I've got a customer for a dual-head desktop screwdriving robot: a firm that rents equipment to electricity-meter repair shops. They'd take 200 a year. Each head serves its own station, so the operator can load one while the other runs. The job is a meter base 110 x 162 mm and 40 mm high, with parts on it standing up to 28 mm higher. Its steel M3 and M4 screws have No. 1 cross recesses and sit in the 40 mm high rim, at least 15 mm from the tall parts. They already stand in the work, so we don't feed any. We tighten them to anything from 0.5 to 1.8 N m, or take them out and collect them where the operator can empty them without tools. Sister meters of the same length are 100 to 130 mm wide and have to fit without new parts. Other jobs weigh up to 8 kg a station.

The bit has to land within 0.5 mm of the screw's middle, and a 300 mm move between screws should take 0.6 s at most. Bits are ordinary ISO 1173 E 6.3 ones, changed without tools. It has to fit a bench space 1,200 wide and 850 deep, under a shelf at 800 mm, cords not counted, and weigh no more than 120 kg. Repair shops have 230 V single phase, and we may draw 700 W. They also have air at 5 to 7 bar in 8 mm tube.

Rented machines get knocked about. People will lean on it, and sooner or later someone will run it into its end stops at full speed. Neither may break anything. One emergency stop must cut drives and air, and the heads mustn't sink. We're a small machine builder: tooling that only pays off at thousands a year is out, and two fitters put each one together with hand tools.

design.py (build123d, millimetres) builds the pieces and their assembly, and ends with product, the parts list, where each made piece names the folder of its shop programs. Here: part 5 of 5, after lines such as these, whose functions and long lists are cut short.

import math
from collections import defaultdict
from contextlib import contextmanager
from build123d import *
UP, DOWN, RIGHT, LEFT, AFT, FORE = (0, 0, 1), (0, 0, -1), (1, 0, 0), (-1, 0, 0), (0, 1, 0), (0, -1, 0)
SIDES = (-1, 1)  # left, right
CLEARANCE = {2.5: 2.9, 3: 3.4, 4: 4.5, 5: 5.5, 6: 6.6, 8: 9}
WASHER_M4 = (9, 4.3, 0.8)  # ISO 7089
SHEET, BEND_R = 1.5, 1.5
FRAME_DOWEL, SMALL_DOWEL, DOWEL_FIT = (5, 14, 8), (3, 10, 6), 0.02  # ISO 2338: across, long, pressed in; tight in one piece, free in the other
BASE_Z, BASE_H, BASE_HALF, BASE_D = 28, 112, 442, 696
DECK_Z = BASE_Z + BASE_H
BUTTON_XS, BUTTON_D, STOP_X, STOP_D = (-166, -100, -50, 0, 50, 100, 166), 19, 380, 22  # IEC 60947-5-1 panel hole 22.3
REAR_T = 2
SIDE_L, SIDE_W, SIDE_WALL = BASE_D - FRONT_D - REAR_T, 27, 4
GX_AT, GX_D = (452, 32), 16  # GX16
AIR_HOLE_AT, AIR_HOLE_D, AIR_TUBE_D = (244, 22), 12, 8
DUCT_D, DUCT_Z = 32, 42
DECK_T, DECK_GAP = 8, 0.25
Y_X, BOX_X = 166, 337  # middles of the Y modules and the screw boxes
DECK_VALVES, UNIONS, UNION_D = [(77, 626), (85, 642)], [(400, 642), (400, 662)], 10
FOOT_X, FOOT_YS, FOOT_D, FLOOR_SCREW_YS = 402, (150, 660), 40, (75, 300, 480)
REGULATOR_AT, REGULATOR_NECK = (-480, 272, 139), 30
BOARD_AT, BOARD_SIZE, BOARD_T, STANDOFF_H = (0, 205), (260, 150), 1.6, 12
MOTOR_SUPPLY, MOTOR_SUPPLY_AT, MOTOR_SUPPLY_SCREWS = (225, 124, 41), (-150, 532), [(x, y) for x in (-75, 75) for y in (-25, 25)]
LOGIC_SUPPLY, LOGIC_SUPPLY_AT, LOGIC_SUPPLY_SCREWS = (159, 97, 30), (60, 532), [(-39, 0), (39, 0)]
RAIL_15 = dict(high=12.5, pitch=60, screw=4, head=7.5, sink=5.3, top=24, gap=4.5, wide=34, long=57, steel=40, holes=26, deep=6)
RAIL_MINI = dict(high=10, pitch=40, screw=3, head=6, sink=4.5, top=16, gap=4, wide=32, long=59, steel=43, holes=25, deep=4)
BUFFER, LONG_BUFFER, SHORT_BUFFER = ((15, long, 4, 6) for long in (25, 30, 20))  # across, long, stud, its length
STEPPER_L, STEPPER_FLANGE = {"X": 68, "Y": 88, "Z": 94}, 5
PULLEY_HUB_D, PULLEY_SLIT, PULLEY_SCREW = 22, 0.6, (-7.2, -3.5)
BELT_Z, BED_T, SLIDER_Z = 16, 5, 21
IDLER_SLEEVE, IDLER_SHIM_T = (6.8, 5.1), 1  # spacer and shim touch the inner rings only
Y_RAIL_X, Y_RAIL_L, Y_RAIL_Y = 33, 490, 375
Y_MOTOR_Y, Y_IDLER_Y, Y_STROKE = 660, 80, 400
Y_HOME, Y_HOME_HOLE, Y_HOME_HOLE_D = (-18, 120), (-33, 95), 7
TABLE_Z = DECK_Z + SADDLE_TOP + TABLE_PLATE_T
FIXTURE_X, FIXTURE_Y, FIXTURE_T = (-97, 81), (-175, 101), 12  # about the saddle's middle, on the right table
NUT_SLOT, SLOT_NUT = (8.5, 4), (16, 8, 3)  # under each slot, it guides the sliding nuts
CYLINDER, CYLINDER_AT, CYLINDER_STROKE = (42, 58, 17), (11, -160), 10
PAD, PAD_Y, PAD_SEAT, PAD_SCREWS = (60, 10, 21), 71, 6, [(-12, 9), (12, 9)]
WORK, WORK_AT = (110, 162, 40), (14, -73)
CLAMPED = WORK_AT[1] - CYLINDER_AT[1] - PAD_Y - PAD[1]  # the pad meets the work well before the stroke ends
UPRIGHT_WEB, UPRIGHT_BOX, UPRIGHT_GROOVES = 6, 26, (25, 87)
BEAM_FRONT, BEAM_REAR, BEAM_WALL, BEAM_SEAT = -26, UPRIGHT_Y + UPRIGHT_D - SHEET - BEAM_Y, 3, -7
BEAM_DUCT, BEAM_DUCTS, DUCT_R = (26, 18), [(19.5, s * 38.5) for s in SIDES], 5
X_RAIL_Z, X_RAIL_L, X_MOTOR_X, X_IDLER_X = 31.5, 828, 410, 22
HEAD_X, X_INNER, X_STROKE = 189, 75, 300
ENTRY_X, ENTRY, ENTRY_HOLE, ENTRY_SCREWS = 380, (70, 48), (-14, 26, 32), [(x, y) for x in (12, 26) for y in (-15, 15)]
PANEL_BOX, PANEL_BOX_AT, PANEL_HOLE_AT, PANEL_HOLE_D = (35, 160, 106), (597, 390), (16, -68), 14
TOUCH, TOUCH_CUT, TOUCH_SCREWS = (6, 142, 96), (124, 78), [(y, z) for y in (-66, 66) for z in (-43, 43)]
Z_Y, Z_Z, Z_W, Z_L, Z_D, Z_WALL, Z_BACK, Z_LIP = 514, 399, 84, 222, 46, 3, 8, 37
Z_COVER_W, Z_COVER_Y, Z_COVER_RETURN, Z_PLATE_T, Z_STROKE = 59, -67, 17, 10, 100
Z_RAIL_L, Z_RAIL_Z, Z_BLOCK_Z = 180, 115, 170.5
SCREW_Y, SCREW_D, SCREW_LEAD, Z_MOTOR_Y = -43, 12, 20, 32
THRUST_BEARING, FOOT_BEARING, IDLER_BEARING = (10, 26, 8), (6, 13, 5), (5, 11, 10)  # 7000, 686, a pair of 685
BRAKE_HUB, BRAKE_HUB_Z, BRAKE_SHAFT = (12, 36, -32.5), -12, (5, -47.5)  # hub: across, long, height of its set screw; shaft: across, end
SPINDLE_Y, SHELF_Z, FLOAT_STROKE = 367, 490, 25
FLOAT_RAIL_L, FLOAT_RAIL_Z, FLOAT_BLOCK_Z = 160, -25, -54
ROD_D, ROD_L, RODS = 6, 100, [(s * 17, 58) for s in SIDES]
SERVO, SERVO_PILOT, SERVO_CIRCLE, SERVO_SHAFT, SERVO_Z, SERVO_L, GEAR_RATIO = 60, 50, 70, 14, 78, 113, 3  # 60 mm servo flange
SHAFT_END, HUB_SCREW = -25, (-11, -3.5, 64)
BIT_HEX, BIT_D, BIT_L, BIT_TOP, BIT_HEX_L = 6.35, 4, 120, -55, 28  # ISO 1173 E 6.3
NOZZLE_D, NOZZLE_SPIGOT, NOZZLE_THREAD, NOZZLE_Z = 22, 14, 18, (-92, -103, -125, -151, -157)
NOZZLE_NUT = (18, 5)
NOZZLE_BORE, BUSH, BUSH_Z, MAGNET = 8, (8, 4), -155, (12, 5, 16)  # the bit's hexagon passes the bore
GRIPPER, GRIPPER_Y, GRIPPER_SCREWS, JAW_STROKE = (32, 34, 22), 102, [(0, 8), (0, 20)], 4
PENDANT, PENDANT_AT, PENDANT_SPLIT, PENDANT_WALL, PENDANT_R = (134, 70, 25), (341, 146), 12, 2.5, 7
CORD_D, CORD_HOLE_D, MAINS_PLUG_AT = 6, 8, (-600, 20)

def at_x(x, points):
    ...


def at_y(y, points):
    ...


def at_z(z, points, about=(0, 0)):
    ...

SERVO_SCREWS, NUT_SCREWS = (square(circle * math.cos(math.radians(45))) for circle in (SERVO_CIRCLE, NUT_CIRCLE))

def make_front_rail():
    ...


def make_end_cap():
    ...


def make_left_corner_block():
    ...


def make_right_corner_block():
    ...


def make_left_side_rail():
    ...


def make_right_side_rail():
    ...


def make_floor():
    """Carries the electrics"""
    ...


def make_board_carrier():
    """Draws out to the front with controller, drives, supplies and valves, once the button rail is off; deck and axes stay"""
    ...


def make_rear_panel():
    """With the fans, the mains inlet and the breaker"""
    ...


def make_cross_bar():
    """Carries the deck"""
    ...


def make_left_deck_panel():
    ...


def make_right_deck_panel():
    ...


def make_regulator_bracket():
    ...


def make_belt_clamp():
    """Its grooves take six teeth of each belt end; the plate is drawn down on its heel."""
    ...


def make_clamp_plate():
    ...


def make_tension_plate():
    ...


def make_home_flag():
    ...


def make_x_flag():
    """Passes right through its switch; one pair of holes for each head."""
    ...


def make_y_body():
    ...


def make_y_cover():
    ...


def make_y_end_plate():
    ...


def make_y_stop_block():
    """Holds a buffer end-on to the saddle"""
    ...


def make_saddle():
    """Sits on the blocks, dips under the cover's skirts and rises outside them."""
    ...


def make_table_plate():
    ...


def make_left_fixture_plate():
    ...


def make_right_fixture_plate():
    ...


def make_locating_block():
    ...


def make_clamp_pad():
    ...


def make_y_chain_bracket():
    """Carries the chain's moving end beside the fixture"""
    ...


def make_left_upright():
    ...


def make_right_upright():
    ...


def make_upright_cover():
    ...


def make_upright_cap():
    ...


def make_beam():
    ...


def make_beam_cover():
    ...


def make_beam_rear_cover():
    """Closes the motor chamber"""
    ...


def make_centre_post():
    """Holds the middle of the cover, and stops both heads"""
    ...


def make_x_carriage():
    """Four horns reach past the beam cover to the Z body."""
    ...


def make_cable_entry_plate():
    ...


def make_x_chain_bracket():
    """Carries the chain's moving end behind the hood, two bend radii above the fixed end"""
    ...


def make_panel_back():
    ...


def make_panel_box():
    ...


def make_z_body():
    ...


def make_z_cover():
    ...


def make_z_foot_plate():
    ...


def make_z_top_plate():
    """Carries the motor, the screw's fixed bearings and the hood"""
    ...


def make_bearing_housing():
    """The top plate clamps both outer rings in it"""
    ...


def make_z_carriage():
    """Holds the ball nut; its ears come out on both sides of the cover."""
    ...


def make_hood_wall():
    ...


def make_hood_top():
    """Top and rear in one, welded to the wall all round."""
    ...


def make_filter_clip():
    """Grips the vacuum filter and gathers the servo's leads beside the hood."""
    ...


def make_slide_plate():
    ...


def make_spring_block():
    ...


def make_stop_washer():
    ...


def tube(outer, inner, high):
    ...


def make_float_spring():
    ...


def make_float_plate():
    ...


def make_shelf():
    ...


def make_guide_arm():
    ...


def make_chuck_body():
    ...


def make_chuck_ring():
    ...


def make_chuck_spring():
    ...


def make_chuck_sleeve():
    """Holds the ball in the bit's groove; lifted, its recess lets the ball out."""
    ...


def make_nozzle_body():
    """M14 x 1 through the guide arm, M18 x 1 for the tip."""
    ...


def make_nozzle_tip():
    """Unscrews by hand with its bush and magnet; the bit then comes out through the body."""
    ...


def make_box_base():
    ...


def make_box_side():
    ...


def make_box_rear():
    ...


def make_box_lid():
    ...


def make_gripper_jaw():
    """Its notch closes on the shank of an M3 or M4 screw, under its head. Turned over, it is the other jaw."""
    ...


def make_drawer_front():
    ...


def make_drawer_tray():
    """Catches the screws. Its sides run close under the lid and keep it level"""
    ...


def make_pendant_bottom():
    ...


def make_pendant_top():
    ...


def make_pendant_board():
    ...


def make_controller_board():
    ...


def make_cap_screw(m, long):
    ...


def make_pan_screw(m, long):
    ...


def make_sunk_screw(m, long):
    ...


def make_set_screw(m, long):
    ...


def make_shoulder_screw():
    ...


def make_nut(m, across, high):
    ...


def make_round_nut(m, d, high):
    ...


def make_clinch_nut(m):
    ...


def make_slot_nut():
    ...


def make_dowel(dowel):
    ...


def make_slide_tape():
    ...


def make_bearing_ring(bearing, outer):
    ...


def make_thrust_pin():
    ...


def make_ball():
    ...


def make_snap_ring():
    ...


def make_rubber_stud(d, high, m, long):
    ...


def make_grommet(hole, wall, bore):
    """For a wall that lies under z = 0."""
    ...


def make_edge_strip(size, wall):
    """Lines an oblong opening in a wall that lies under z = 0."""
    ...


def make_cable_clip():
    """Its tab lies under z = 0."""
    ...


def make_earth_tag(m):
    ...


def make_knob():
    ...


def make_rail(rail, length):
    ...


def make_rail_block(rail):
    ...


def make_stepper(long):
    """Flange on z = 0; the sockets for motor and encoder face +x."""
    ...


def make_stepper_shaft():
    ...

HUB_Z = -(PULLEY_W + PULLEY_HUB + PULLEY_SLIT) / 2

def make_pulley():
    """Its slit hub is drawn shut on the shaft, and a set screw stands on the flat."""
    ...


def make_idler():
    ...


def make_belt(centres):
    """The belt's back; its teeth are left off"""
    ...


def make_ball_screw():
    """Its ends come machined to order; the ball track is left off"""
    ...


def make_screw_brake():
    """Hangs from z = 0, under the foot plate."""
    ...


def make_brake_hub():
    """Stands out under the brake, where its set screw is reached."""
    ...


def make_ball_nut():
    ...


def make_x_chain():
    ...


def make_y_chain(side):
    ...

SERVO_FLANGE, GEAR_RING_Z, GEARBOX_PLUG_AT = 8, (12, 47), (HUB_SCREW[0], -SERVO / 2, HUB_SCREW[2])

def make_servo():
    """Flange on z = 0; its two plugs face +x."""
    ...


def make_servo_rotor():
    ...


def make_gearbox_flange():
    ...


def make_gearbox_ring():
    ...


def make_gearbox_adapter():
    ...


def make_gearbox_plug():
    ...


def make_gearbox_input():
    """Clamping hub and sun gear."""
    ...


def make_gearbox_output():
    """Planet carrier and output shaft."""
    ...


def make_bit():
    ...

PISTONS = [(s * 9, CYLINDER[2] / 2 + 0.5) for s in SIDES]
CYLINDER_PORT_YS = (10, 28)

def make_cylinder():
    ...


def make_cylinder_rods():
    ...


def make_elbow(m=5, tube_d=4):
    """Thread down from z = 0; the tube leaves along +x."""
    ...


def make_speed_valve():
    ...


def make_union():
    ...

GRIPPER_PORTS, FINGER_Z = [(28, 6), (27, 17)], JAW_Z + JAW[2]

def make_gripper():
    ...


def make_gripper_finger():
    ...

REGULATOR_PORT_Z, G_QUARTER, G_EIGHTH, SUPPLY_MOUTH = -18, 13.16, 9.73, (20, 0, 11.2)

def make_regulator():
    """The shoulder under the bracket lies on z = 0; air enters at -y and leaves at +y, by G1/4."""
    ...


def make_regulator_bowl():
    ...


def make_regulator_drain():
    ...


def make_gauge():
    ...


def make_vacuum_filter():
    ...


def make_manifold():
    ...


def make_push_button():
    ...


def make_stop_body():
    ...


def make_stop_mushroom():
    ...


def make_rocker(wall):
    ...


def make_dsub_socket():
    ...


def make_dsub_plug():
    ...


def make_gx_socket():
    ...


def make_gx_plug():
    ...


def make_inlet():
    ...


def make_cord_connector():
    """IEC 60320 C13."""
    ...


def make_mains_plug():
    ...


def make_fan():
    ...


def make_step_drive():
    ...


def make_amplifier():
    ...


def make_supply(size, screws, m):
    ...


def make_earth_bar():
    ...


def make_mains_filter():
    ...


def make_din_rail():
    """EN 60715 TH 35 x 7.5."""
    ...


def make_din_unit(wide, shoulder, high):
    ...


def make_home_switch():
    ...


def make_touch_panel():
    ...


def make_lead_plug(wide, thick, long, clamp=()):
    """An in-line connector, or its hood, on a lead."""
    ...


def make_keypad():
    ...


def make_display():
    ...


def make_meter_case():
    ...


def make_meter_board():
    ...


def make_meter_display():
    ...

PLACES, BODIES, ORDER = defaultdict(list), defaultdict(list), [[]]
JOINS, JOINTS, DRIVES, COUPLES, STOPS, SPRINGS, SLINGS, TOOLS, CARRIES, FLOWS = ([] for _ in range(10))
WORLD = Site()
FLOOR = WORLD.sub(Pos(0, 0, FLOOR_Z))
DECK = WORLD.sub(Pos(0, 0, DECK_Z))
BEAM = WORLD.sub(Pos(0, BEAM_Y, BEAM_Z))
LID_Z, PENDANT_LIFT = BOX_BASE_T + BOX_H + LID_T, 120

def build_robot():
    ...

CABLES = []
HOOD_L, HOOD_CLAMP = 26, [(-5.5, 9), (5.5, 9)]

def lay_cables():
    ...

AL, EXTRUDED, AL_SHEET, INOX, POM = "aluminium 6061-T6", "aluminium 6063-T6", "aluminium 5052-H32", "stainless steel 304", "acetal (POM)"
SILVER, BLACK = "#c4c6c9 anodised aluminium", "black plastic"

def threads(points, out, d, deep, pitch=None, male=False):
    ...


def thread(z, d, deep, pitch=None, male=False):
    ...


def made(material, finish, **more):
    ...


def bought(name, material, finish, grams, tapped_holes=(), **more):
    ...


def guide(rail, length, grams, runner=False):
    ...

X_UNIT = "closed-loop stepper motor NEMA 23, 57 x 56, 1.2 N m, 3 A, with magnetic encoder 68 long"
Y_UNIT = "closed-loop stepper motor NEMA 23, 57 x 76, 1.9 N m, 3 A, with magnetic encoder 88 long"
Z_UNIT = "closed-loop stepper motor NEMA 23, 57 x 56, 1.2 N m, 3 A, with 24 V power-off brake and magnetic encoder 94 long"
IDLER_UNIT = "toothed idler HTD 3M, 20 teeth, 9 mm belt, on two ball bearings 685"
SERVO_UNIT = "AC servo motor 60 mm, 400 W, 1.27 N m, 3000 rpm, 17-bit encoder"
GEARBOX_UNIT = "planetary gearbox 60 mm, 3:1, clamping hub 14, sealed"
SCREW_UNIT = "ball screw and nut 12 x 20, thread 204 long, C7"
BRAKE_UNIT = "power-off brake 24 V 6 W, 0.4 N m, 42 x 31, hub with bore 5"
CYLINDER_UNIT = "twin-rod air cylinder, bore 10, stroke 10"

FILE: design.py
GRIPPER_UNIT = "parallel finger air cylinder, low profile, two pistons of bore 8, stroke 8"
REGULATOR_UNIT = "filter-regulator G1/4, 10 bar"
STOP_UNIT = "emergency stop button 22 mm, mushroom 40, twist release, 2 NC"
METER_UNIT = "electricity meter base with its board"

PIECES = {
    "Floor": made("mild steel S235", "zinc steel"),
    "Left side rail": made(EXTRUDED, SILVER),
    "Right side rail": made(EXTRUDED, SILVER),
    "Front rail": made(EXTRUDED, "#dcdddf anodised aluminium"),
    "End cap": made(INOX, "stainless steel"),
    "Left corner block": made(AL, "aluminium"),
    "Right corner block": made(AL, "aluminium"),
    "Board carrier": made(AL_SHEET, "aluminium"),
    "Rear panel": made("steel DC01", "zinc steel"),
    "Cross bar": made(AL, "aluminium"),
    "Left deck panel": made(AL, SILVER),
    "Right deck panel": made(AL, SILVER),
    "Regulator bracket": made(INOX, "stainless steel"),
    "Belt clamp": made(AL, "aluminium"),
    "Clamp plate": made(INOX, "stainless steel"),
    "Tension plate": made("mild steel S235", "zinc steel"),
    "Home flag": made(INOX, "stainless steel"),
    "X flag": made(INOX, "stainless steel"),
    "Y body": made(EXTRUDED, SILVER),
    "Y cover": made(EXTRUDED, SILVER),
    "Y end plate": made(INOX, "stainless steel"),
    "Y stop block": made(AL, "aluminium"),
    "Saddle": made(AL, SILVER),
    "Table plate": made(AL, SILVER),
    "Left fixture plate": made("phenolic laminate", "#c06a22 plastic"),
    "Right fixture plate": made("phenolic laminate", "#c06a22 plastic"),
    "Locating block": made(POM, "#eee4c4 plastic"),
    "Clamp pad": made("phenolic laminate", "#b4b878 plastic"),
    "Y chain bracket": made(INOX, "stainless steel"),
    "Left upright": made(EXTRUDED, SILVER),
    "Right upright": made(EXTRUDED, SILVER),
    "Upright cover": made(AL_SHEET, SILVER),
    "Upright cap": made(AL_SHEET, SILVER),
    "Beam": made(EXTRUDED, SILVER),
    "Beam cover": made(EXTRUDED, SILVER),
    "Beam rear cover": made(AL_SHEET, SILVER),
    "Centre post": made(AL, "aluminium"),
    "X carriage": made(AL, SILVER),
    "Cable entry plate": made(INOX, "stainless steel"),
    "X chain bracket": made(AL, "aluminium"),
    "Panel back": made("steel DC01", "zinc steel"),
    "Panel box": made(INOX, "stainless steel"),
    "Z body": made(EXTRUDED, SILVER),
    "Z cover": made(EXTRUDED, SILVER),
    "Z foot plate": made(AL, SILVER),
    "Z top plate": made(AL, "aluminium"),
    "Bearing housing": made(AL, "aluminium"),
    "Z carriage": made(AL, SILVER),
    "Hood wall": made(INOX, "polished stainless steel"),
    "Hood top": made(INOX, "polished stainless steel"),
    "Filter clip": made("PA12", "white plastic"),
    "Slide plate": made(AL, SILVER),
    "Spring block": made(AL, SILVER),
    "Stop washer": made("rubber NBR", "#d8d4a8 rubber"),
    "Float spring": made("spring steel", "blackened steel"),
    "Float plate": made(AL, SILVER),
    "Shelf": made(AL, SILVER),
    "Guide arm": made(AL, SILVER),
    "Chuck body": made("stainless steel 303", "stainless steel"),
    "Chuck ring": made("brass C360", "brass"),
    "Chuck spring": made(INOX, "stainless steel"),
    "Chuck sleeve": made("stainless steel 420", "stainless steel"),
    "Nozzle body": made("stainless steel 303", "stainless steel", threads=[*thread(NOZZLE_Z[0], NOZZLE_SPIGOT, 7, 1, True), *thread(NOZZLE_Z[2] - 2, NOZZLE_THREAD, 6, 1, True)]),
    "Nozzle tip": made("stainless steel 303", "stainless steel", threads=thread(NOZZLE_Z[2], NOZZLE_THREAD, 8.5, 1)),
    "Box base": made(POM, BLACK),
    "Box side": made(POM, BLACK),
    "Box rear": made(POM, BLACK),
    "Box lid": made("acrylic", "clear"),
    "Gripper jaw": made(AL, "aluminium"),
    "Drawer front": made(POM, BLACK),
    "Drawer tray": made("steel DC01", "black paint"),
    "Pendant bottom": made("PA12", BLACK),
    "Pendant top": made("PA12", BLACK),
    "Pendant board": made("FR4", "green plastic"),
    "Controller board": made("FR4", "green plastic"),
    "X rail": guide(RAIL_15, X_RAIL_L, 1025),
    "X block": guide(RAIL_15, X_RAIL_L, 150, True),
    "Y rail": guide(RAIL_MINI, Y_RAIL_L, 510),
    "Y block": guide(RAIL_MINI, Y_RAIL_L, 92, True),
    "Z rail": guide(RAIL_MINI, Z_RAIL_L, 190),
    "Z block": guide(RAIL_MINI, Z_RAIL_L, 92, True),
    "Float rail": guide(RAIL_15, FLOAT_RAIL_L, 200),
    "Float block": guide(RAIL_15, FLOAT_RAIL_L, 150, True),
    "X motor": bought(X_UNIT, "laminated steel", "black paint", 760),
    "X motor shaft": bought(X_UNIT, "steel", "ground steel", 24),
    "Y motor": bought(Y_UNIT, "laminated steel", "black paint", 1150),
    "Y motor shaft": bought(Y_UNIT, "steel", "ground steel", 24),
    "Z motor": bought(Z_UNIT, "laminated steel", "black paint", 1120),
    "Z motor shaft": bought(Z_UNIT, "steel", "ground steel", 24),
    "Pulley": bought("timing pulley HTD 3M, 20 teeth, 9 mm belt, clamping hub, bore 8", "aluminium 6061", "aluminium", 15,
                     [*threads([(PULLEY_HUB_D / 2, 0, HUB_Z)], RIGHT, 4, 7), *threads([(PULLEY_SCREW[0], PULLEY_SLIT / 2, HUB_Z)], FORE, 3, 7)]),
    "Idler": bought(IDLER_UNIT, "aluminium 6061", "aluminium", 6),
    "Idler spacer": bought("spacer sleeve 5.1 x 6.8 x 3", "steel", "zinc steel", 0.4),
    "Idler shim": bought("shim ring 5.1 x 6.8 x 1", "steel", "zinc steel", 0.13),
    "Idler bearing inner": bought(IDLER_UNIT, "bearing steel", "ground steel", 1.3),
    "Idler bearing outer": bought(IDLER_UNIT, "bearing steel", "ground steel", 3),
    "Foot bearing inner": {"bought": "BEARING 686"},
    "Foot bearing outer": {"bought": "BEARING 686"},
    "Thrust bearing inner": bought("angular-contact ball bearing 7000, 10 x 26 x 8", "bearing steel", "ground steel", 6),
    "Thrust bearing outer": bought("angular-contact ball bearing 7000, 10 x 26 x 8", "bearing steel", "ground steel", 13),
    "X belt": bought("timing belt HTD 3M, 9 wide, steel cords, open, 837 long", "rubber", "black rubber", 20, flexible=True),
    "Y belt": bought("timing belt HTD 3M, 9 wide, steel cords, open, 1221 long", "rubber", "black rubber", 29, flexible=True),
    "Z belt": bought("timing belt HTD 3M, 9 wide, endless, 210 long", "rubber", "black rubber", 5, flexible=True),
    "Ball screw": bought(SCREW_UNIT, "bearing steel", "ground steel", 206, thread(Z_L + 9, 10, 9.5, 1, True)),
    "Ball nut": bought(SCREW_UNIT, "bearing steel", "ground steel", 140),
    "Locknut": bought("self-locking bearing locknut M10 x 1", "steel", "blackened steel", 6, thread(7, 10, 7, 1)),
    "Screw brake": bought(BRAKE_UNIT, "steel", "black paint", 220),
    "Brake hub": bought(BRAKE_UNIT, "steel", "ground steel", 26, threads([(0, -BRAKE_HUB[0] / 2, BRAKE_HUB[2])], FORE, 4, 3.5)),
    "Buffer": bought("polyurethane buffer 15 x 25, 85 Shore A, stud M4", "rubber", "black rubber", 8, thread(0, *BUFFER[2:], male=True)),
    "Long buffer": bought("polyurethane buffer 15 x 30, 85 Shore A, stud M4", "rubber", "black rubber", 9, thread(0, *LONG_BUFFER[2:], male=True)),
    "Short buffer": bought("polyurethane buffer 15 x 20, 85 Shore A, stud M4", "rubber", "black rubber", 7, thread(0, *SHORT_BUFFER[2:], male=True)),
    "Slide tape": bought("self-adhesive nylon slide tape 15 x 0.5, 116 long", "PA6", "white plastic", 1),
    "Foot": bought("rubber foot 40 x 28, stud M8 x 20", "rubber", "black rubber", 65, thread(0, 8, 20, male=True)),
    "X chain": bought("drag chain 45 x 20, radius 52, 17 links with end brackets and cable combs", "PA6", BLACK, 190, flexible=True),  # stiff links on hinges
    "Left Y chain": bought("drag chain 17 x 15, radius 30, 41 links with end brackets, left", "PA6", BLACK, 90, flexible=True),  # likewise
    "Right Y chain": bought("drag chain 17 x 15, radius 30, 41 links with end brackets, right", "PA6", BLACK, 90, flexible=True),  # likewise
    "Servo motor": bought(SERVO_UNIT, "aluminium and laminated steel", "black paint", 1240),
    "Servo rotor": bought(SERVO_UNIT, "steel", "ground steel", 110),

    "Gearbox flange": bought(GEARBOX_UNIT, "aluminium", "aluminium", 130, threads(at_z(SERVO_FLANGE, SERVO_SCREWS), UP, 5, SERVO_FLANGE)),
    "Gearbox ring": bought(GEARBOX_UNIT, "steel", "#3c4450 paint", 350),
    "Gearbox adapter": bought(GEARBOX_UNIT, "aluminium", "aluminium", 200, threads(at_z(SERVO_Z, SERVO_SCREWS), UP, 4, 10)),
    "Gearbox input": bought(GEARBOX_UNIT, "steel", "ground steel", 140, threads([(HUB_SCREW[0], 0.75, HUB_SCREW[2])], FORE, 4, 9)),
    "Gearbox output": bought(GEARBOX_UNIT, "steel", "ground steel", 300),
    "Gearbox plug": bought("ribbed rubber plug for a hole of 8", "rubber", "black rubber", 0.3),
    "Bit": bought("power bit PH1, ISO 1173 E 6.3, 4 x 120", "tool steel", "ground steel", 17),
    "Thrust pin": {"bought": "ISO2338 8x30"},
    "Dowel 3x10": {"bought": "ISO2338 3x10"},
    "Dowel 5x14": {"bought": "ISO2338 5x14"},
    "Ball": {"bought": "BALL 3.5"},
    "Snap ring": bought("snap ring for shaft 12, 0.8 thick", "spring steel", "blackened steel", 0.3, flexible=True),
    "Bit bush": bought("sintered bush 4 x 8 x 4", "sintered bronze", "bronze", 1),
    "Ring magnet": bought("ring magnet NdFeB 12 x 5 x 16", "NdFeB", "nickel", 11),
    "Nozzle nut": bought("round nut M14 x 1", "stainless steel", "stainless steel", 4, thread(NOZZLE_NUT[1], NOZZLE_SPIGOT, NOZZLE_NUT[1], 1)),
    "Spring rod": bought("shoulder screw ISO 7379 6 x 100, M5", "steel", "blackened steel", 26, thread(-ROD_L, 5, 9.5, male=True)),
    "Tube grommet": bought("rubber grommet, hole 12, wall 4", "rubber", "black rubber", 0.7),
    "Panel grommet": bought("strain-relief grommet, hole 14, wall 1.5", "rubber", "black rubber", 0.8),
    "Pendant grommet": bought("strain-relief grommet, hole 8, wall 2.5", "rubber", "black rubber", 0.3),
    "Deck grommet": bought("rubber sleeve grommet, hole 7, wall 13", "rubber", "black rubber", 0.6),
    "Z grommet": bought("rubber sleeve grommet, hole 5.5, wall 8", "rubber", "black rubber", 0.25),
    "Foot grommet": bought("rubber sleeve grommet, hole 5.5, wall 10", "rubber", "black rubber", 0.3),
    "Beam grommet": bought("rubber sleeve grommet, hole 5.5, wall 7", "rubber", "black rubber", 0.25),
    "Duct grommet": bought("rubber sleeve grommet, hole 32, wall 10", "rubber", "black rubber", 2.5),
    "Duct strip": bought("rubber grommet strip for a wall of 6, 80 long", "rubber", "black rubber", 1),
    "Entry strip": bought("rubber grommet strip for a wall of 1.5, 108 long", "rubber", "black rubber", 0.8),
    "Cable clip": bought("P-clip for a cable bundle of 20, screw M5", "PA6", BLACK, 1.5),
    "Knob": bought("mushroom knob 20, M4 insert", "bakelite", BLACK, 6, thread(10, 4, 10)),
    "Clamp cylinder": bought(CYLINDER_UNIT, "aluminium", "aluminium", 90, [t for s in SIDES for t in threads([(s * CYLINDER[0] / 2, y, PISTONS[0][1]) for y in CYLINDER_PORT_YS], (s, 0, 0), 5, 5)]),
    "Clamp rods": bought(CYLINDER_UNIT, "steel", "blackened steel", 45, threads(at_y(PAD_Y, PAD_SCREWS), AFT, 3, 7)),
    "Speed valve": bought("push-in elbow with flow control, M5, tube 4", "PBT", BLACK, 8, thread(0, 5, 3.5, male=True)),
    "Deck valve": bought("metal push-in elbow with flow control, M5, tube 4", "brass", "nickel", 12, thread(0, 5, 3.5, male=True)),
    "Elbow": bought("push-in elbow M5, tube 4", "PBT", "white plastic", 4, thread(0, 5, 3.5, male=True)),
    "Supply elbow": bought("push-in elbow G1/4, tube 8", "PBT", BLACK, 18, thread(0, G_QUARTER, 9, 1.337, True)),
    "Port plug": {"bought": "ISO4026 M5x4"},
    "Deck union": bought("push-in bulkhead union M10 x 1, tube 4", "brass", "nickel", 14, thread(0, UNION_D, 14, 1, True)),
    "Gripper": bought(GRIPPER_UNIT, "aluminium", "aluminium", 55, [*threads(at_z(0, GRIPPER_SCREWS), DOWN, 3, 8), *[t for s in SIDES for t in threads(at_x(s * GRIPPER[0] / 2, GRIPPER_PORTS), (s, 0, 0), 5, 5)]]),
    "Gripper finger": bought(GRIPPER_UNIT, "stainless steel", "ground steel", 7),
    "Regulator": bought(REGULATOR_UNIT, "aluminium", "black paint", 170, [*thread(12, REGULATOR_NECK, 12, 1.5, True), *thread(-34, 33, 8, 1.5), *threads([(-21, 0, REGULATOR_PORT_Z)], LEFT, G_EIGHTH, 9, 0.907), *[t for s in SIDES for t in threads([(0, s * 21, REGULATOR_PORT_Z)], (0, s, 0), G_QUARTER, 11, 1.337)]]),
    "Regulator bowl": bought(REGULATOR_UNIT, "PC", "clear", 20, [*thread(-34, 33, 8, 1.5, True), *thread(-84, 8, 8, 1)]),
    "Regulator drain": bought(REGULATOR_UNIT, "acetal", BLACK, 4, thread(-85, 8, 7, 1, True)),
    "Gauge": bought("pressure gauge 40, 0 to 10 bar, G1/8 at the back", "steel", "black paint", 50, thread(0, G_EIGHTH, 7, 0.907, True)),
    "Regulator ring": bought("panel nut M30 x 1.5", "acetal", "#d8382c plastic", 6, thread(9, REGULATOR_NECK, 9, 1.5)),
    "Vacuum filter": bought("in-line vacuum filter, tube 4", "PC", "#e4e4e4 plastic", 12),
    "Valve manifold": bought("valve manifold with 3/2 dump valve, pressure switch, two 5/2 valves with two coils for the clamps, two with one coil for the grippers, 24 V 2.5 W, and two blanked stations", "aluminium", "aluminium", 1140),
    "Push button": bought("panel push button 19 mm, momentary, 2 poles, flush, 24 V", "stainless steel", "stainless steel", 20, thread(0, BUTTON_D, 16, 1, True)),
    "Stop button": bought(STOP_UNIT, "PA6", "#e0a820 plastic", 25, thread(0, STOP_D, 14, 1, True)),
    "Stop mushroom": bought(STOP_UNIT, "PA6", "#e03a30 plastic", 12),
    "Panel nut M16": bought("panel nut M16 x 1", "brass", "nickel", 3, thread(3, GX_D, 3, 1)),
    "Panel nut M19": bought("panel nut M19 x 1", "brass", "nickel", 3, thread(3, BUTTON_D, 3, 1)),
    "Panel nut M22": bought("panel nut M22 x 1", "brass", "nickel", 4, thread(3, STOP_D, 3, 1)),
    "Mains switch": bought("rocker switch, 2 poles, 250 V 16 A, snap-in", "PA6", BLACK, 14),
    "Mains inlet": bought("IEC inlet C14 with fuse, 250 V 10 A, screw flange", "PA6", BLACK, 18),
    "D-sub socket": bought("D-sub socket, 9 poles", "steel", "nickel", 7),
    "D-sub plug": bought("D-sub plug, 9 poles, moulded on its lead", "PVC", BLACK, 22),
    "Round socket": bought("circular connector GX16, 6 poles, panel socket", "zinc", "nickel", 12, [*thread(0, GX_D, 12, 1, True), *thread(10, GX_D, 8, 1, True)]),
    "Round plug": bought("circular connector GX16, 6 poles, cable plug", "zinc", "nickel", 18, thread(10, GX_D, 6, 1)),
    "Fan": bought("fan 80 x 25, 24 V 2 W", "PBT", BLACK, 80),
    "Stepper drive": bought("closed-loop stepper drive, 48 V, 5 A, 7 A peak, with enable input, ready output and brake output of 0.5 A", "aluminium", "black paint", 280),
    "Servo amplifier": bought("AC servo amplifier 230 V 400 W, 2.8 A, 8.4 A peak, two set speeds with torque limit, RS-485", "aluminium", "dark grey paint", 1000),
    "Motor supply": bought("enclosed power supply 230 V to 48 V 600 W", "aluminium", "aluminium", 950, threads(at_z(0, MOTOR_SUPPLY_SCREWS), DOWN, 4, 5)),
    "Logic supply": bought("enclosed power supply 230 V to 24 V 150 W", "aluminium", "aluminium", 480, threads(at_z(0, LOGIC_SUPPLY_SCREWS), DOWN, 3, 5)),
    "Mains filter": bought("mains filter 250 V 10 A", "steel", "nickel", 120),
    "DIN rail": bought("DIN rail TH 35 x 7.5, 240 long", "steel", "zinc steel", 85),
    "Breaker": bought("rocker circuit breaker, 2 poles, 230 V 10 A, thermal-magnetic, snap-in", "PA6", BLACK, 30),
    "Contactor": bought("modular contactor, 4 poles and mirror contact, 230 V 25 A, 48 V DC 20 A, coil 24 V 4 W", "PA6", "light grey plastic", 230),
    "Safety relay": bought("safety relay 24 V 2 W, two channels, monitored reset, feedback loop, 3 contacts of 6 A", "PA6", "#e0c020 plastic", 200),
    "Terminals": bought("terminal block for DIN rail, 12 ways, 500 V 24 A", "PA6", "grey plastic", 120),
    "Earth bar": bought("earth terminal bar, 12 ways", "brass", "brass", 75),
    "Earth tag M3": bought("toothed earth ring terminal M3", "copper", "tin", 0.8),
    "Earth tag M4": bought("toothed earth ring terminal M4", "copper", "tin", 1),
    "Home switch": bought("slotted optical switch, gap 5, 24 V, NPN", "PBT", BLACK, 4),
    "Touch panel": bought("touch panel 5 inch, 24 V 5 W, RS-232 and RS-485", "ABS", BLACK, 280, threads(at_x(0, TOUCH_SCREWS), LEFT, 3, 5.2)),
    "Keypad": bought("membrane keypad, 16 keys, self-adhesive", "PET", "#a9aeb8 plastic", 6),
    "Display": bought("graphic LCD module 128 x 64, 3.3 V, SPI", "glass", "#66706a plastic", 14),
    "Standoff": bought("hexagon standoff M3 x 12, tapped through", "brass", "brass", 2, thread(STANDOFF_H, 3, STANDOFF_H)),
    "Clinch nut": {"bought": "CLINCH M3"},
    "Clinch nut M6": {"bought": "CLINCH M6"},
    "Meter case": bought(METER_UNIT, "PC", "#cfd0d2 plastic", 260, prop=True),
    "Meter board": bought(METER_UNIT, "FR4", "#14683e plastic", 50, prop=True),
    "Meter display": bought(METER_UNIT, "PC", "#26282a plastic", 40, prop=True),
    "Nut M3": {"bought": "ISO4032 M3"},
    "Slot nut": bought("sliding slot nut M3, 16 x 8 x 3", "steel", "zinc steel", 2.8, thread(SLOT_NUT[2], 3, SLOT_NUT[2])),
    "Nut M4": {"bought": "ISO4032 M4"},
    "Washer M4": {"bought": "ISO7089 M4"},
    "Thin nut M5": {"bought": "ISO4035 M5"},
    "Nut M8": {"bought": "ISO4032 M8"},
    "Encoder plug": bought("in-line encoder connector, 9 poles, plug and socket", "PA6", "#ece8dc plastic", 6),
    "Plug hood": bought("strain-relief hood for a connector of 9 poles", "PA6", BLACK, 6),
    "Cord connector": bought("IEC connector C13, 250 V 10 A, moulded on its cord", "PVC", BLACK, 30),
    "Mains plug": bought("mains plug, 3 pins, 250 V 10 A, moulded on its cord", "PVC", BLACK, 35),
    "Power plug": bought("in-line power connector, 4 poles, 9 A, plug and socket", "PA6", "#ece8dc plastic", 7),
    "Cap screw M2.5x12": {"bought": "ISO4762 M2.5x12", "finish": "stainless steel"},
    "Cap screw M3x8": {"bought": "ISO4762 M3x8", "finish": "stainless steel"},
    "Cap screw M3x10": {"bought": "ISO4762 M3x10", "finish": "stainless steel"},
    "Cap screw M3x12": {"bought": "ISO4762 M3x12", "finish": "stainless steel"},
    "Cap screw M3x16": {"bought": "ISO4762 M3x16", "finish": "stainless steel"},
    "Cap screw M3x20": {"bought": "ISO4762 M3x20", "finish": "stainless steel"},
    "Cap screw M3x25": {"bought": "ISO4762 M3x25", "finish": "stainless steel"},
    "Cap screw M3x35": {"bought": "ISO4762 M3x35", "finish": "stainless steel"},
    "Cap screw M4x8": {"bought": "ISO4762 M4x8", "finish": "stainless steel"},
    "Cap screw M4x10": {"bought": "ISO4762 M4x10", "finish": "stainless steel"},
    "Cap screw M4x12": {"bought": "ISO4762 M4x12", "finish": "stainless steel"},
    "Cap screw M4x14": {"bought": "ISO4762 M4x14", "finish": "stainless steel"},
    "Cap screw M4x16": {"bought": "ISO4762 M4x16", "finish": "stainless steel"},
    "Cap screw M4x20": {"bought": "ISO4762 M4x20", "finish": "stainless steel"},
    "Cap screw M4x25": {"bought": "ISO4762 M4x25", "finish": "stainless steel"},
    "Cap screw M5x8": {"bought": "ISO4762 M5x8", "finish": "stainless steel"},
    "Cap screw M5x12": {"bought": "ISO4762 M5x12", "finish": "stainless steel"},
    "Cap screw M5x20": {"bought": "ISO4762 M5x20", "finish": "stainless steel"},
    "Cap screw M6x16": {"bought": "ISO4762 M6x16", "finish": "stainless steel"},
    "Cap screw M6x20": {"bought": "ISO4762 M6x20", "finish": "stainless steel"},
    "Pan screw M3x5": {"bought": "ISO7045 M3x5", "finish": "stainless steel"},
    "Pan screw M3x6": {"bought": "ISO7045 M3x6", "finish": "stainless steel"},
    "Pan screw M3x8": {"bought": "ISO7045 M3x8", "finish": "stainless steel"},
    "Pan screw M3x16": {"bought": "ISO7045 M3x16", "finish": "stainless steel"},
    "Pan screw M4x6": {"bought": "ISO7045 M4x6", "finish": "stainless steel"},
    "Pan screw M4x8": {"bought": "ISO7045 M4x8", "finish": "stainless steel"},
    "Pan screw M4x10": {"bought": "ISO7045 M4x10", "finish": "stainless steel"},
    "Pan screw M4x35": {"bought": "ISO7045 M4x35", "finish": "stainless steel"},
    "Set screw M4x4": {"bought": "ISO4026 M4x4"},
    "Set screw M4x6": {"bought": "ISO4026 M4x6"},
    "Sunk screw M3x8": {"bought": "ISO10642 M3x8", "finish": "stainless steel"},
    "Sunk screw M3x10": {"bought": "ISO10642 M3x10", "finish": "stainless steel"},
    "Sunk screw M3x20": {"bought": "ISO10642 M3x20", "finish": "stainless steel"},
    "Sunk screw M4x10": {"bought": "ISO10642 M4x10", "finish": "stainless steel"},
    "Sunk screw M4x12": {"bought": "ISO10642 M4x12", "finish": "stainless steel"},
    "Sunk screw M4x16": {"bought": "ISO10642 M4x16", "finish": "stainless steel"},
    "Sunk screw M5x16": {"bought": "ISO10642 M5x16", "finish": "stainless steel"},
    "Tapping screw 2.9x16": {"bought": "TAPPING 2.9x16", "finish": "stainless steel"},
}

STRIP_X = BOX_X - HEAD_X
TIP_Z = SHELF_Z + BIT_TOP - BIT_L
STRIP_Z, WORK_Z = DECK_Z + LID_Z + FINGER_Z + 1 - TIP_Z, TABLE_Z + FIXTURE_T + WORK[2] + 1 - TIP_Z  # the bit's tip in a screw's head
GRIP, PRESS = JAW_STROKE - 0.6, 8  # jaws on an M3 screw, float pushed in
JAWS = [f"jaw {n} {hand}" for n in (1, 2) for hand in ("left", "right")]
# Tooled without a feeder, it tightens screws that stand in the work, and takes screws out: the magnetised bit carries each to the jaws, which strip it off.
SHOW = [
    {"move": {"y1": -170, "y2": -150}, "seconds": 0.7},  # tables out to load
    {"move": {"clamp 1": CYLINDER_STROKE, "clamp 2": CLAMPED}, "seconds": 0.3},
    {"move": {"y1": 26, "y2": 45, "x1": 50, "x2": -50}, "seconds": 0.7},
    {"move": {"z1": WORK_Z, "z2": WORK_Z}, "seconds": 0.4},
    {"move": {"z2": WORK_Z - PRESS, "float 2": PRESS, "spindle 1": -1350, "spindle 2": -1350}, "seconds": 0.5},  # one screw is run down
    {"move": {"spindle 1": -1440, "spindle 2": -1440}, "seconds": 0.3},  # and seated slowly
    {"move": {"z2": WORK_Z, "float 2": 0}, "seconds": 0.1},
    {"move": {"z1": -20, "z2": -20}, "seconds": 0.3},
    {"move": {"y1": -82, "y2": -63, "x1": -35, "x2": 35}, "seconds": 0.5},
    {"move": {"z1": WORK_Z, "z2": WORK_Z}, "seconds": 0.3},
    {"move": {"float 2": PRESS, "spindle 1": 0, "spindle 2": 0}, "seconds": 0.7},  # another is backed out, and lifts the head
    {"move": {"z1": 0, "z2": 0, "float 2": 0}, "seconds": 0.4},
    {"move": {"y1": 0, "y2": 0, "x1": -STRIP_X, "x2": STRIP_X}, "seconds": 0.5},
    {"move": {"z1": STRIP_Z, "z2": STRIP_Z, "clamp 1": 0, "clamp 2": 0}, "seconds": 0.3},
    {"move": dict.fromkeys(JAWS, GRIP), "seconds": 0.1},
    {"move": {"z1": 0, "z2": 0}, "seconds": 0.3},
    {"move": {"x1": 0, "x2": 0, **dict.fromkeys(JAWS, 0)}, "seconds": 0.5},  # it drops into the drawer
]


def copies(name, shape):
    return [place * shape for place in PLACES[name]]


if __name__ == "__main__":
    build_robot()
    lay_cables()
    assembly = Compound(children=[
        *copies("Floor", make_floor()),  # Floor
        *copies("Left side rail", make_left_side_rail()),  # Left side rail
        *copies("Right side rail", make_right_side_rail()),  # Right side rail
        *copies("Front rail", make_front_rail()),  # Front rail
        *copies("End cap", make_end_cap()),  # End cap
        *copies("Left corner block", make_left_corner_block()),  # Left corner block
        *copies("Right corner block", make_right_corner_block()),  # Right corner block
        *copies("Board carrier", make_board_carrier()),  # Board carrier
        *copies("Rear panel", make_rear_panel()),  # Rear panel
        *copies("Cross bar", make_cross_bar()),  # Cross bar
        *copies("Left deck panel", make_left_deck_panel()),  # Left deck panel
        *copies("Right deck panel", make_right_deck_panel()),  # Right deck panel
        *copies("Regulator bracket", make_regulator_bracket()),  # Regulator bracket
        *copies("Belt clamp", make_belt_clamp()),  # Belt clamp
        *copies("Clamp plate", make_clamp_plate()),  # Clamp plate
        *copies("Tension plate", make_tension_plate()),  # Tension plate
        *copies("Home flag", make_home_flag()),  # Home flag
        *copies("X flag", make_x_flag()),  # X flag
        *copies("Y body", make_y_body()),  # Y body
        *copies("Y cover", make_y_cover()),  # Y cover
        *copies("Y end plate", make_y_end_plate()),  # Y end plate
        *copies("Y stop block", make_y_stop_block()),  # Y stop block
        *copies("Saddle", make_saddle()),  # Saddle
        *copies("Table plate", make_table_plate()),  # Table plate
        *copies("Left fixture plate", make_left_fixture_plate()),  # Left fixture plate
        *copies("Right fixture plate", make_right_fixture_plate()),  # Right fixture plate
        *copies("Locating block", make_locating_block()),  # Locating block
        *copies("Clamp pad", make_clamp_pad()),  # Clamp pad
        *copies("Y chain bracket", make_y_chain_bracket()),  # Y chain bracket
        *copies("Left upright", make_left_upright()),  # Left upright
        *copies("Right upright", make_right_upright()),  # Right upright
        *copies("Upright cover", make_upright_cover()),  # Upright cover
        *copies("Upright cap", make_upright_cap()),  # Upright cap
        *copies("Beam", make_beam()),  # Beam
        *copies("Beam cover", make_beam_cover()),  # Beam cover
        *copies("Beam rear cover", make_beam_rear_cover()),  # Beam rear cover
        *copies("Centre post", make_centre_post()),  # Centre post
        *copies("X carriage", make_x_carriage()),  # X carriage
        *copies("Cable entry plate", make_cable_entry_plate()),  # Cable entry plate
        *copies("X chain bracket", make_x_chain_bracket()),  # X chain bracket
        *copies("Panel back", make_panel_back()),  # Panel back
        *copies("Panel box", make_panel_box()),  # Panel box
        *copies("Z body", make_z_body()),  # Z body
        *copies("Z cover", make_z_cover()),  # Z cover
        *copies("Z foot plate", make_z_foot_plate()),  # Z foot plate
        *copies("Z top plate", make_z_top_plate()),  # Z top plate
        *copies("Bearing housing", make_bearing_housing()),  # Bearing housing
        *copies("Z carriage", make_z_carriage()),  # Z carriage
        *copies("Hood wall", make_hood_wall()),  # Hood wall
        *copies("Hood top", make_hood_top()),  # Hood top
        *copies("Filter clip", make_filter_clip()),  # Filter clip
        *copies("Slide plate", make_slide_plate()),  # Slide plate
        *copies("Spring block", make_spring_block()),  # Spring block
        *copies("Stop washer", make_stop_washer()),  # Stop washer
        *copies("Float spring", make_float_spring()),  # Float spring
        *copies("Float plate", make_float_plate()),  # Float plate
        *copies("Shelf", make_shelf()),  # Shelf
        *copies("Guide arm", make_guide_arm()),  # Guide arm
        *copies("Chuck body", make_chuck_body()),  # Chuck body
        *copies("Chuck ring", make_chuck_ring()),  # Chuck ring
        *copies("Chuck spring", make_chuck_spring()),  # Chuck spring
        *copies("Chuck sleeve", make_chuck_sleeve()),  # Chuck sleeve
        *copies("Nozzle body", make_nozzle_body()),  # Nozzle body
        *copies("Nozzle tip", make_nozzle_tip()),  # Nozzle tip
        *copies("Box base", make_box_base()),  # Box base
        *copies("Box side", make_box_side()),  # Box side
        *copies("Box rear", make_box_rear()),  # Box rear
        *copies("Box lid", make_box_lid()),  # Box lid
        *copies("Gripper jaw", make_gripper_jaw()),  # Gripper jaw
        *copies("Drawer front", make_drawer_front()),  # Drawer front
        *copies("Drawer tray", make_drawer_tray()),  # Drawer tray
        *copies("Pendant bottom", make_pendant_bottom()),  # Pendant bottom
        *copies("Pendant top", make_pendant_top()),  # Pendant top
        *copies("Pendant board", make_pendant_board()),  # Pendant board
        *copies("Controller board", make_controller_board()),  # Controller board
        *copies("X rail", make_rail(RAIL_15, X_RAIL_L)),  # X rail
        *copies("X block", make_rail_block(RAIL_15)),  # X block
        *copies("Y rail", make_rail(RAIL_MINI, Y_RAIL_L)),  # Y rail
        *copies("Y block", make_rail_block(RAIL_MINI)),  # Y block
        *copies("Z rail", make_rail(RAIL_MINI, Z_RAIL_L)),  # Z rail
        *copies("Z block", make_rail_block(RAIL_MINI)),  # Z block
        *copies("Float rail", make_rail(RAIL_15, FLOAT_RAIL_L)),  # Float rail
        *copies("Float block", make_rail_block(RAIL_15)),  # Float block
        *copies("X motor", make_stepper(STEPPER_L["X"])),  # X motor
        *copies("X motor shaft", make_stepper_shaft()),  # X motor shaft
        *copies("Y motor", make_stepper(STEPPER_L["Y"])),  # Y motor
        *copies("Y motor shaft", make_stepper_shaft()),  # Y motor shaft
        *copies("Z motor", make_stepper(STEPPER_L["Z"])),  # Z motor
        *copies("Z motor shaft", make_stepper_shaft()),  # Z motor shaft
        *copies("Pulley", make_pulley()),  # Pulley
        *copies("Idler", make_idler()),  # Idler
        *copies("Idler spacer", tube(*IDLER_SLEEVE, 3)),  # Idler spacer
        *copies("Idler shim", tube(*IDLER_SLEEVE, IDLER_SHIM_T)),  # Idler shim
        *copies("Idler bearing inner", make_bearing_ring(IDLER_BEARING, False)),  # Idler bearing inner
        *copies("Idler bearing outer", make_bearing_ring(IDLER_BEARING, True)),  # Idler bearing outer
        *copies("Foot bearing inner", make_bearing_ring(FOOT_BEARING, False)),  # Foot bearing inner
        *copies("Foot bearing outer", make_bearing_ring(FOOT_BEARING, True)),  # Foot bearing outer
        *copies("Thrust bearing inner", make_bearing_ring(THRUST_BEARING, False)),  # Thrust bearing inner
        *copies("Thrust bearing outer", make_bearing_ring(THRUST_BEARING, True)),  # Thrust bearing outer
        *copies("X belt", make_belt(X_MOTOR_X - X_IDLER_X)),  # X belt
        *copies("Y belt", make_belt(Y_MOTOR_Y - Y_IDLER_Y)),  # Y belt
        *copies("Z belt", make_belt(Z_MOTOR_Y - SCREW_Y)),  # Z belt
        *copies("Ball screw", make_ball_screw()),  # Ball screw
        *copies("Ball nut", make_ball_nut()),  # Ball nut
        *copies("Locknut", make_round_nut(10, 15, 7)),  # Locknut
        *copies("Screw brake", make_screw_brake()),  # Screw brake
        *copies("Brake hub", make_brake_hub()),  # Brake hub
        *copies("Buffer", make_rubber_stud(*BUFFER)),  # Buffer
        *copies("Long buffer", make_rubber_stud(*LONG_BUFFER)),  # Long buffer
        *copies("Short buffer", make_rubber_stud(*SHORT_BUFFER)),  # Short buffer
        *copies("Slide tape", make_slide_tape()),  # Slide tape
        *copies("Foot", make_rubber_stud(FOOT_D, BASE_Z, 8, 20)),  # Foot
        *copies("X chain", make_x_chain()),  # X chain
        *copies("Left Y chain", make_y_chain(-1)),  # Left Y chain
        *copies("Right Y chain", make_y_chain(1)),  # Right Y chain
        *copies("Servo motor", make_servo()),  # Servo motor
        *copies("Servo rotor", make_servo_rotor()),  # Servo rotor
        *copies("Gearbox flange", make_gearbox_flange()),  # Gearbox flange
        *copies("Gearbox ring", make_gearbox_ring()),  # Gearbox ring
        *copies("Gearbox adapter", make_gearbox_adapter()),  # Gearbox adapter
        *copies("Gearbox input", make_gearbox_input()),  # Gearbox input
        *copies("Gearbox output", make_gearbox_output()),  # Gearbox output
        *copies("Gearbox plug", make_gearbox_plug()),  # Gearbox plug
        *copies("Bit", make_bit()),  # Bit
        *copies("Thrust pin", make_thrust_pin()),  # Thrust pin
        *copies("Dowel 3x10", make_dowel(SMALL_DOWEL)),  # Dowel 3x10
        *copies("Dowel 5x14", make_dowel(FRAME_DOWEL)),  # Dowel 5x14
        *copies("Ball", make_ball()),  # Ball
        *copies("Snap ring", make_snap_ring()),  # Snap ring
        *copies("Bit bush", tube(BUSH[0] + 0.04, BIT_D + 0.04, BUSH[1])),  # Bit bush
        *copies("Ring magnet", tube(*MAGNET)),  # Ring magnet
        *copies("Nozzle nut", make_round_nut(NOZZLE_SPIGOT, *NOZZLE_NUT)),  # Nozzle nut
        *copies("Spring rod", make_shoulder_screw()),  # Spring rod
        *copies("Tube grommet", make_grommet(AIR_HOLE_D, SIDE_WALL, AIR_TUBE_D + 0.5)),  # Tube grommet
        *copies("Panel grommet", make_grommet(PANEL_HOLE_D, SHEET, CORD_D)),  # Panel grommet
        *copies("Pendant grommet", make_grommet(CORD_HOLE_D, PENDANT_WALL, CORD_D)),  # Pendant grommet
        *copies("Deck grommet", make_grommet(Y_HOME_HOLE_D, BED_T + DECK_T, 4.5)),  # Deck grommet
        *copies("Z grommet", make_grommet(CLEARANCE[5], Z_BACK, 3.5)),  # Z grommet
        *copies("Foot grommet", make_grommet(CLEARANCE[5], Z_PLATE_T, 3.5)),  # Foot grommet
        *copies("Beam grommet", make_grommet(CLEARANCE[5], -BEAM_SEAT, 3.5)),  # Beam grommet
        *copies("Duct grommet", make_grommet(DUCT_D, SIDE_WALL + UPRIGHT_WEB, DUCT_D - 3)),  # Duct grommet
        *copies("Duct strip", make_edge_strip(BEAM_DUCT, UPRIGHT_WEB)),  # Duct strip
        *copies("Entry strip", make_edge_strip(ENTRY_HOLE[1:], SHEET)),  # Entry strip
        *copies("Cable clip", make_cable_clip()),  # Cable clip
        *copies("Knob", make_knob()),  # Knob
        *copies("Clamp cylinder", make_cylinder()),  # Clamp cylinder
        *copies("Clamp rods", make_cylinder_rods()),  # Clamp rods
        *copies("Speed valve", make_speed_valve()),  # Speed valve
        *copies("Deck valve", make_speed_valve()),  # Deck valve
        *copies("Elbow", make_elbow()),  # Elbow
        *copies("Supply elbow", make_elbow(G_QUARTER, 8.5)),  # Supply elbow
        *copies("Port plug", make_set_screw(5, 4)),  # Port plug
        *copies("Deck union", make_union()),  # Deck union
        *copies("Gripper", make_gripper()),  # Gripper
        *copies("Gripper finger", make_gripper_finger()),  # Gripper finger
        *copies("Regulator", make_regulator()),  # Regulator
        *copies("Regulator bowl", make_regulator_bowl()),  # Regulator bowl
        *copies("Regulator drain", make_regulator_drain()),  # Regulator drain
        *copies("Gauge", make_gauge()),  # Gauge
        *copies("Regulator ring", make_round_nut(REGULATOR_NECK, 40, 9)),  # Regulator ring
        *copies("Vacuum filter", make_vacuum_filter()),  # Vacuum filter
        *copies("Valve manifold", make_manifold()),  # Valve manifold
        *copies("Push button", make_push_button()),  # Push button
        *copies("Stop button", make_stop_body()),  # Stop button
        *copies("Stop mushroom", make_stop_mushroom()),  # Stop mushroom
        *copies("Panel nut M16", make_nut(GX_D, 19, 3)),  # Panel nut M16
        *copies("Panel nut M19", make_nut(BUTTON_D, 22, 3)),  # Panel nut M19
        *copies("Panel nut M22", make_nut(STOP_D, 25, 3)),  # Panel nut M22
        *copies("Mains switch", make_rocker(SIDE_WALL)),  # Mains switch
        *copies("Mains inlet", make_inlet()),  # Mains inlet
        *copies("D-sub socket", make_dsub_socket()),  # D-sub socket
        *copies("D-sub plug", make_dsub_plug()),  # D-sub plug
        *copies("Round socket", make_gx_socket()),  # Round socket
        *copies("Round plug", make_gx_plug()),  # Round plug
        *copies("Fan", make_fan()),  # Fan
        *copies("Stepper drive", make_step_drive()),  # Stepper drive
        *copies("Servo amplifier", make_amplifier()),  # Servo amplifier
        *copies("Motor supply", make_supply(MOTOR_SUPPLY, MOTOR_SUPPLY_SCREWS, 4)),  # Motor supply
        *copies("Logic supply", make_supply(LOGIC_SUPPLY, LOGIC_SUPPLY_SCREWS, 3)),  # Logic supply
        *copies("Mains filter", make_mains_filter()),  # Mains filter
        *copies("DIN rail", make_din_rail()),  # DIN rail
        *copies("Breaker", make_rocker(REAR_T)),  # Breaker
        *copies("Contactor", make_din_unit(36, 50, 68)),  # Contactor
        *copies("Safety relay", make_din_unit(45, 50, 68)),  # Safety relay
        *copies("Terminals", make_din_unit(75, 30, 45)),  # Terminals
        *copies("Earth bar", make_earth_bar()),  # Earth bar
        *copies("Earth tag M3", make_earth_tag(3)),  # Earth tag M3
        *copies("Earth tag M4", make_earth_tag(4)),  # Earth tag M4
        *copies("Home switch", make_home_switch()),  # Home switch
        *copies("Touch panel", make_touch_panel()),  # Touch panel
        *copies("Keypad", make_keypad()),  # Keypad
        *copies("Display", make_display()),  # Display
        *copies("Standoff", make_nut(3, 5.5, STANDOFF_H)),  # Standoff
        *copies("Clinch nut", make_clinch_nut(3)),  # Clinch nut
        *copies("Clinch nut M6", make_clinch_nut(6)),  # Clinch nut M6
        *copies("Meter case", make_meter_case()),  # Meter case
        *copies("Meter board", make_meter_board()),  # Meter board
        *copies("Meter display", make_meter_display()),  # Meter display
        *copies("Nut M3", make_nut(3, 5.5, 2.4)),  # Nut M3
        *copies("Slot nut", make_slot_nut()),  # Slot nut
        *copies("Nut M4", make_nut(4, 7, 3.2)),  # Nut M4
        *copies("Washer M4", tube(*WASHER_M4)),  # Washer M4
        *copies("Thin nut M5", make_nut(5, 8, 2.7)),  # Thin nut M5
        *copies("Nut M8", make_nut(8, 13, 6.8)),  # Nut M8

        *copies("Encoder plug", make_lead_plug(14, 13, 26)),  # Encoder plug
        *copies("Plug hood", make_lead_plug(19, 16, HOOD_L, HOOD_CLAMP)),  # Plug hood
        *copies("Cord connector", make_cord_connector()),  # Cord connector
        *copies("Mains plug", make_mains_plug()),  # Mains plug
        *copies("Power plug", make_lead_plug(13, 12, 38)),  # Power plug
        *copies("Cap screw M2.5x12", make_cap_screw(2.5, 12)),  # Cap screw M2.5x12
        *copies("Cap screw M3x8", make_cap_screw(3, 8)),  # Cap screw M3x8
        *copies("Cap screw M3x10", make_cap_screw(3, 10)),  # Cap screw M3x10
        *copies("Cap screw M3x12", make_cap_screw(3, 12)),  # Cap screw M3x12
        *copies("Cap screw M3x16", make_cap_screw(3, 16)),  # Cap screw M3x16
        *copies("Cap screw M3x20", make_cap_screw(3, 20)),  # Cap screw M3x20
        *copies("Cap screw M3x25", make_cap_screw(3, 25)),  # Cap screw M3x25
        *copies("Cap screw M3x35", make_cap_screw(3, 35)),  # Cap screw M3x35
        *copies("Cap screw M4x8", make_cap_screw(4, 8)),  # Cap screw M4x8
        *copies("Cap screw M4x10", make_cap_screw(4, 10)),  # Cap screw M4x10
        *copies("Cap screw M4x12", make_cap_screw(4, 12)),  # Cap screw M4x12
        *copies("Cap screw M4x14", make_cap_screw(4, 14)),  # Cap screw M4x14
        *copies("Cap screw M4x16", make_cap_screw(4, 16)),  # Cap screw M4x16
        *copies("Cap screw M4x20", make_cap_screw(4, 20)),  # Cap screw M4x20
        *copies("Cap screw M4x25", make_cap_screw(4, 25)),  # Cap screw M4x25
        *copies("Cap screw M5x8", make_cap_screw(5, 8)),  # Cap screw M5x8
        *copies("Cap screw M5x12", make_cap_screw(5, 12)),  # Cap screw M5x12
        *copies("Cap screw M5x20", make_cap_screw(5, 20)),  # Cap screw M5x20
        *copies("Cap screw M6x16", make_cap_screw(6, 16)),  # Cap screw M6x16
        *copies("Cap screw M6x20", make_cap_screw(6, 20)),  # Cap screw M6x20
        *copies("Pan screw M3x5", make_pan_screw(3, 5)),  # Pan screw M3x5
        *copies("Pan screw M3x6", make_pan_screw(3, 6)),  # Pan screw M3x6
        *copies("Pan screw M3x8", make_pan_screw(3, 8)),  # Pan screw M3x8
        *copies("Pan screw M3x16", make_pan_screw(3, 16)),  # Pan screw M3x16
        *copies("Pan screw M4x6", make_pan_screw(4, 6)),  # Pan screw M4x6
        *copies("Pan screw M4x8", make_pan_screw(4, 8)),  # Pan screw M4x8
        *copies("Pan screw M4x10", make_pan_screw(4, 10)),  # Pan screw M4x10
        *copies("Pan screw M4x35", make_pan_screw(4, 35)),  # Pan screw M4x35
        *copies("Set screw M4x4", make_set_screw(4, 4)),  # Set screw M4x4
        *copies("Set screw M4x6", make_set_screw(4, 6)),  # Set screw M4x6
        *copies("Sunk screw M3x8", make_sunk_screw(3, 8)),  # Sunk screw M3x8
        *copies("Sunk screw M3x10", make_sunk_screw(3, 10)),  # Sunk screw M3x10
        *copies("Sunk screw M3x20", make_sunk_screw(3, 20)),  # Sunk screw M3x20
        *copies("Sunk screw M4x10", make_sunk_screw(4, 10)),  # Sunk screw M4x10
        *copies("Sunk screw M4x12", make_sunk_screw(4, 12)),  # Sunk screw M4x12
        *copies("Sunk screw M4x16", make_sunk_screw(4, 16)),  # Sunk screw M4x16
        *copies("Sunk screw M5x16", make_sunk_screw(5, 16)),  # Sunk screw M5x16
        *copies("Tapping screw 2.9x16", make_pan_screw(2.9, 16)),  # Tapping screw 2.9x16
    ])

    product = {
        "name": "Dual-head desktop screwdriving robot",
        "yearly": 200,
        "pieces": {name: entry if "bought" in entry else {"folder": name.lower().replace(" ", "_"), **entry} for name, entry in PIECES.items()},
        "bodies": dict(BODIES),
        "joins": JOINS,
        "joints": JOINTS,
        "drives": DRIVES,
        "couples": COUPLES,
        "stops": STOPS,
        "springs": SPRINGS,
        "slings": SLINGS,
        "tools": TOOLS,
        "carries": CARRIES,
        # 230 V, 3 A: fused inlet, filter, rocker switch, breaker, terminals. The earth has its own screw on the floor; from the earth bar one lead each
        # bonds rear panel, front rail, side rails, decks, uprights, beam and both Z modules.
        # 24 V, 6.5 A from the logic supply: controller board, and from it safety relay, fans, switches, pendant and touch panel.
        # Stop: both closed contacts of the button go to the safety relay, which starts only by a reset button and with both contactors' mirror contacts shut.
        # It feeds the two contactors, which lie in series, and the board's rail for brakes, drive enables and valves.
        # 48 V, 12.5 A from the motor supply, through the contactors: six stepper drives of 7 A peak, set to 3 A, each with step, direction, enable and its own ready line.
        # X, Y and Z motors: a motor cable and an encoder cable from their drive. The Z motor's cable also carries its brake, from ports Brake 1 and 2;
        # the same ports feed the brake on each Z screw by a lead of its own. Both brakes open only while that drive's brake output says that it has torque.
        # Spindles: two 230 V amplifiers behind the contactors, each with a power and an encoder lead through the drag chain and an in-line plug; the power lead's
        # fourth core earths the motor. By RS-485 the board sets the torque limit (0.5 to 1.8 N m on a PH1 bit) and counts the turns. It changes from 1000 to 60 rpm
        # before the head seats, and torque at too few turns marks a screw that stands proud.
        # The bus has a TVS array at each amplifier's port. Board ports with unlike pins differ in series or pin count, so no lead fits where it does harm.
        # Six home switches, seven buttons and the pressure switch go to the board's 24 V inputs; feeder, depth probe and vacuum switch have a free port for each head.
        # Air, 5 bar: filter-regulator, dump valve, manifold, and a pair of tubes to each clamp and gripper. The two vacuum lines are spare, from blanked stations.
        "cables": CABLES,
        "order": ORDER[0],
        "show": SHOW,
        "spec": {"grams": 105000, "volts": 230, "watts": 700, "flows": FLOWS},
    }
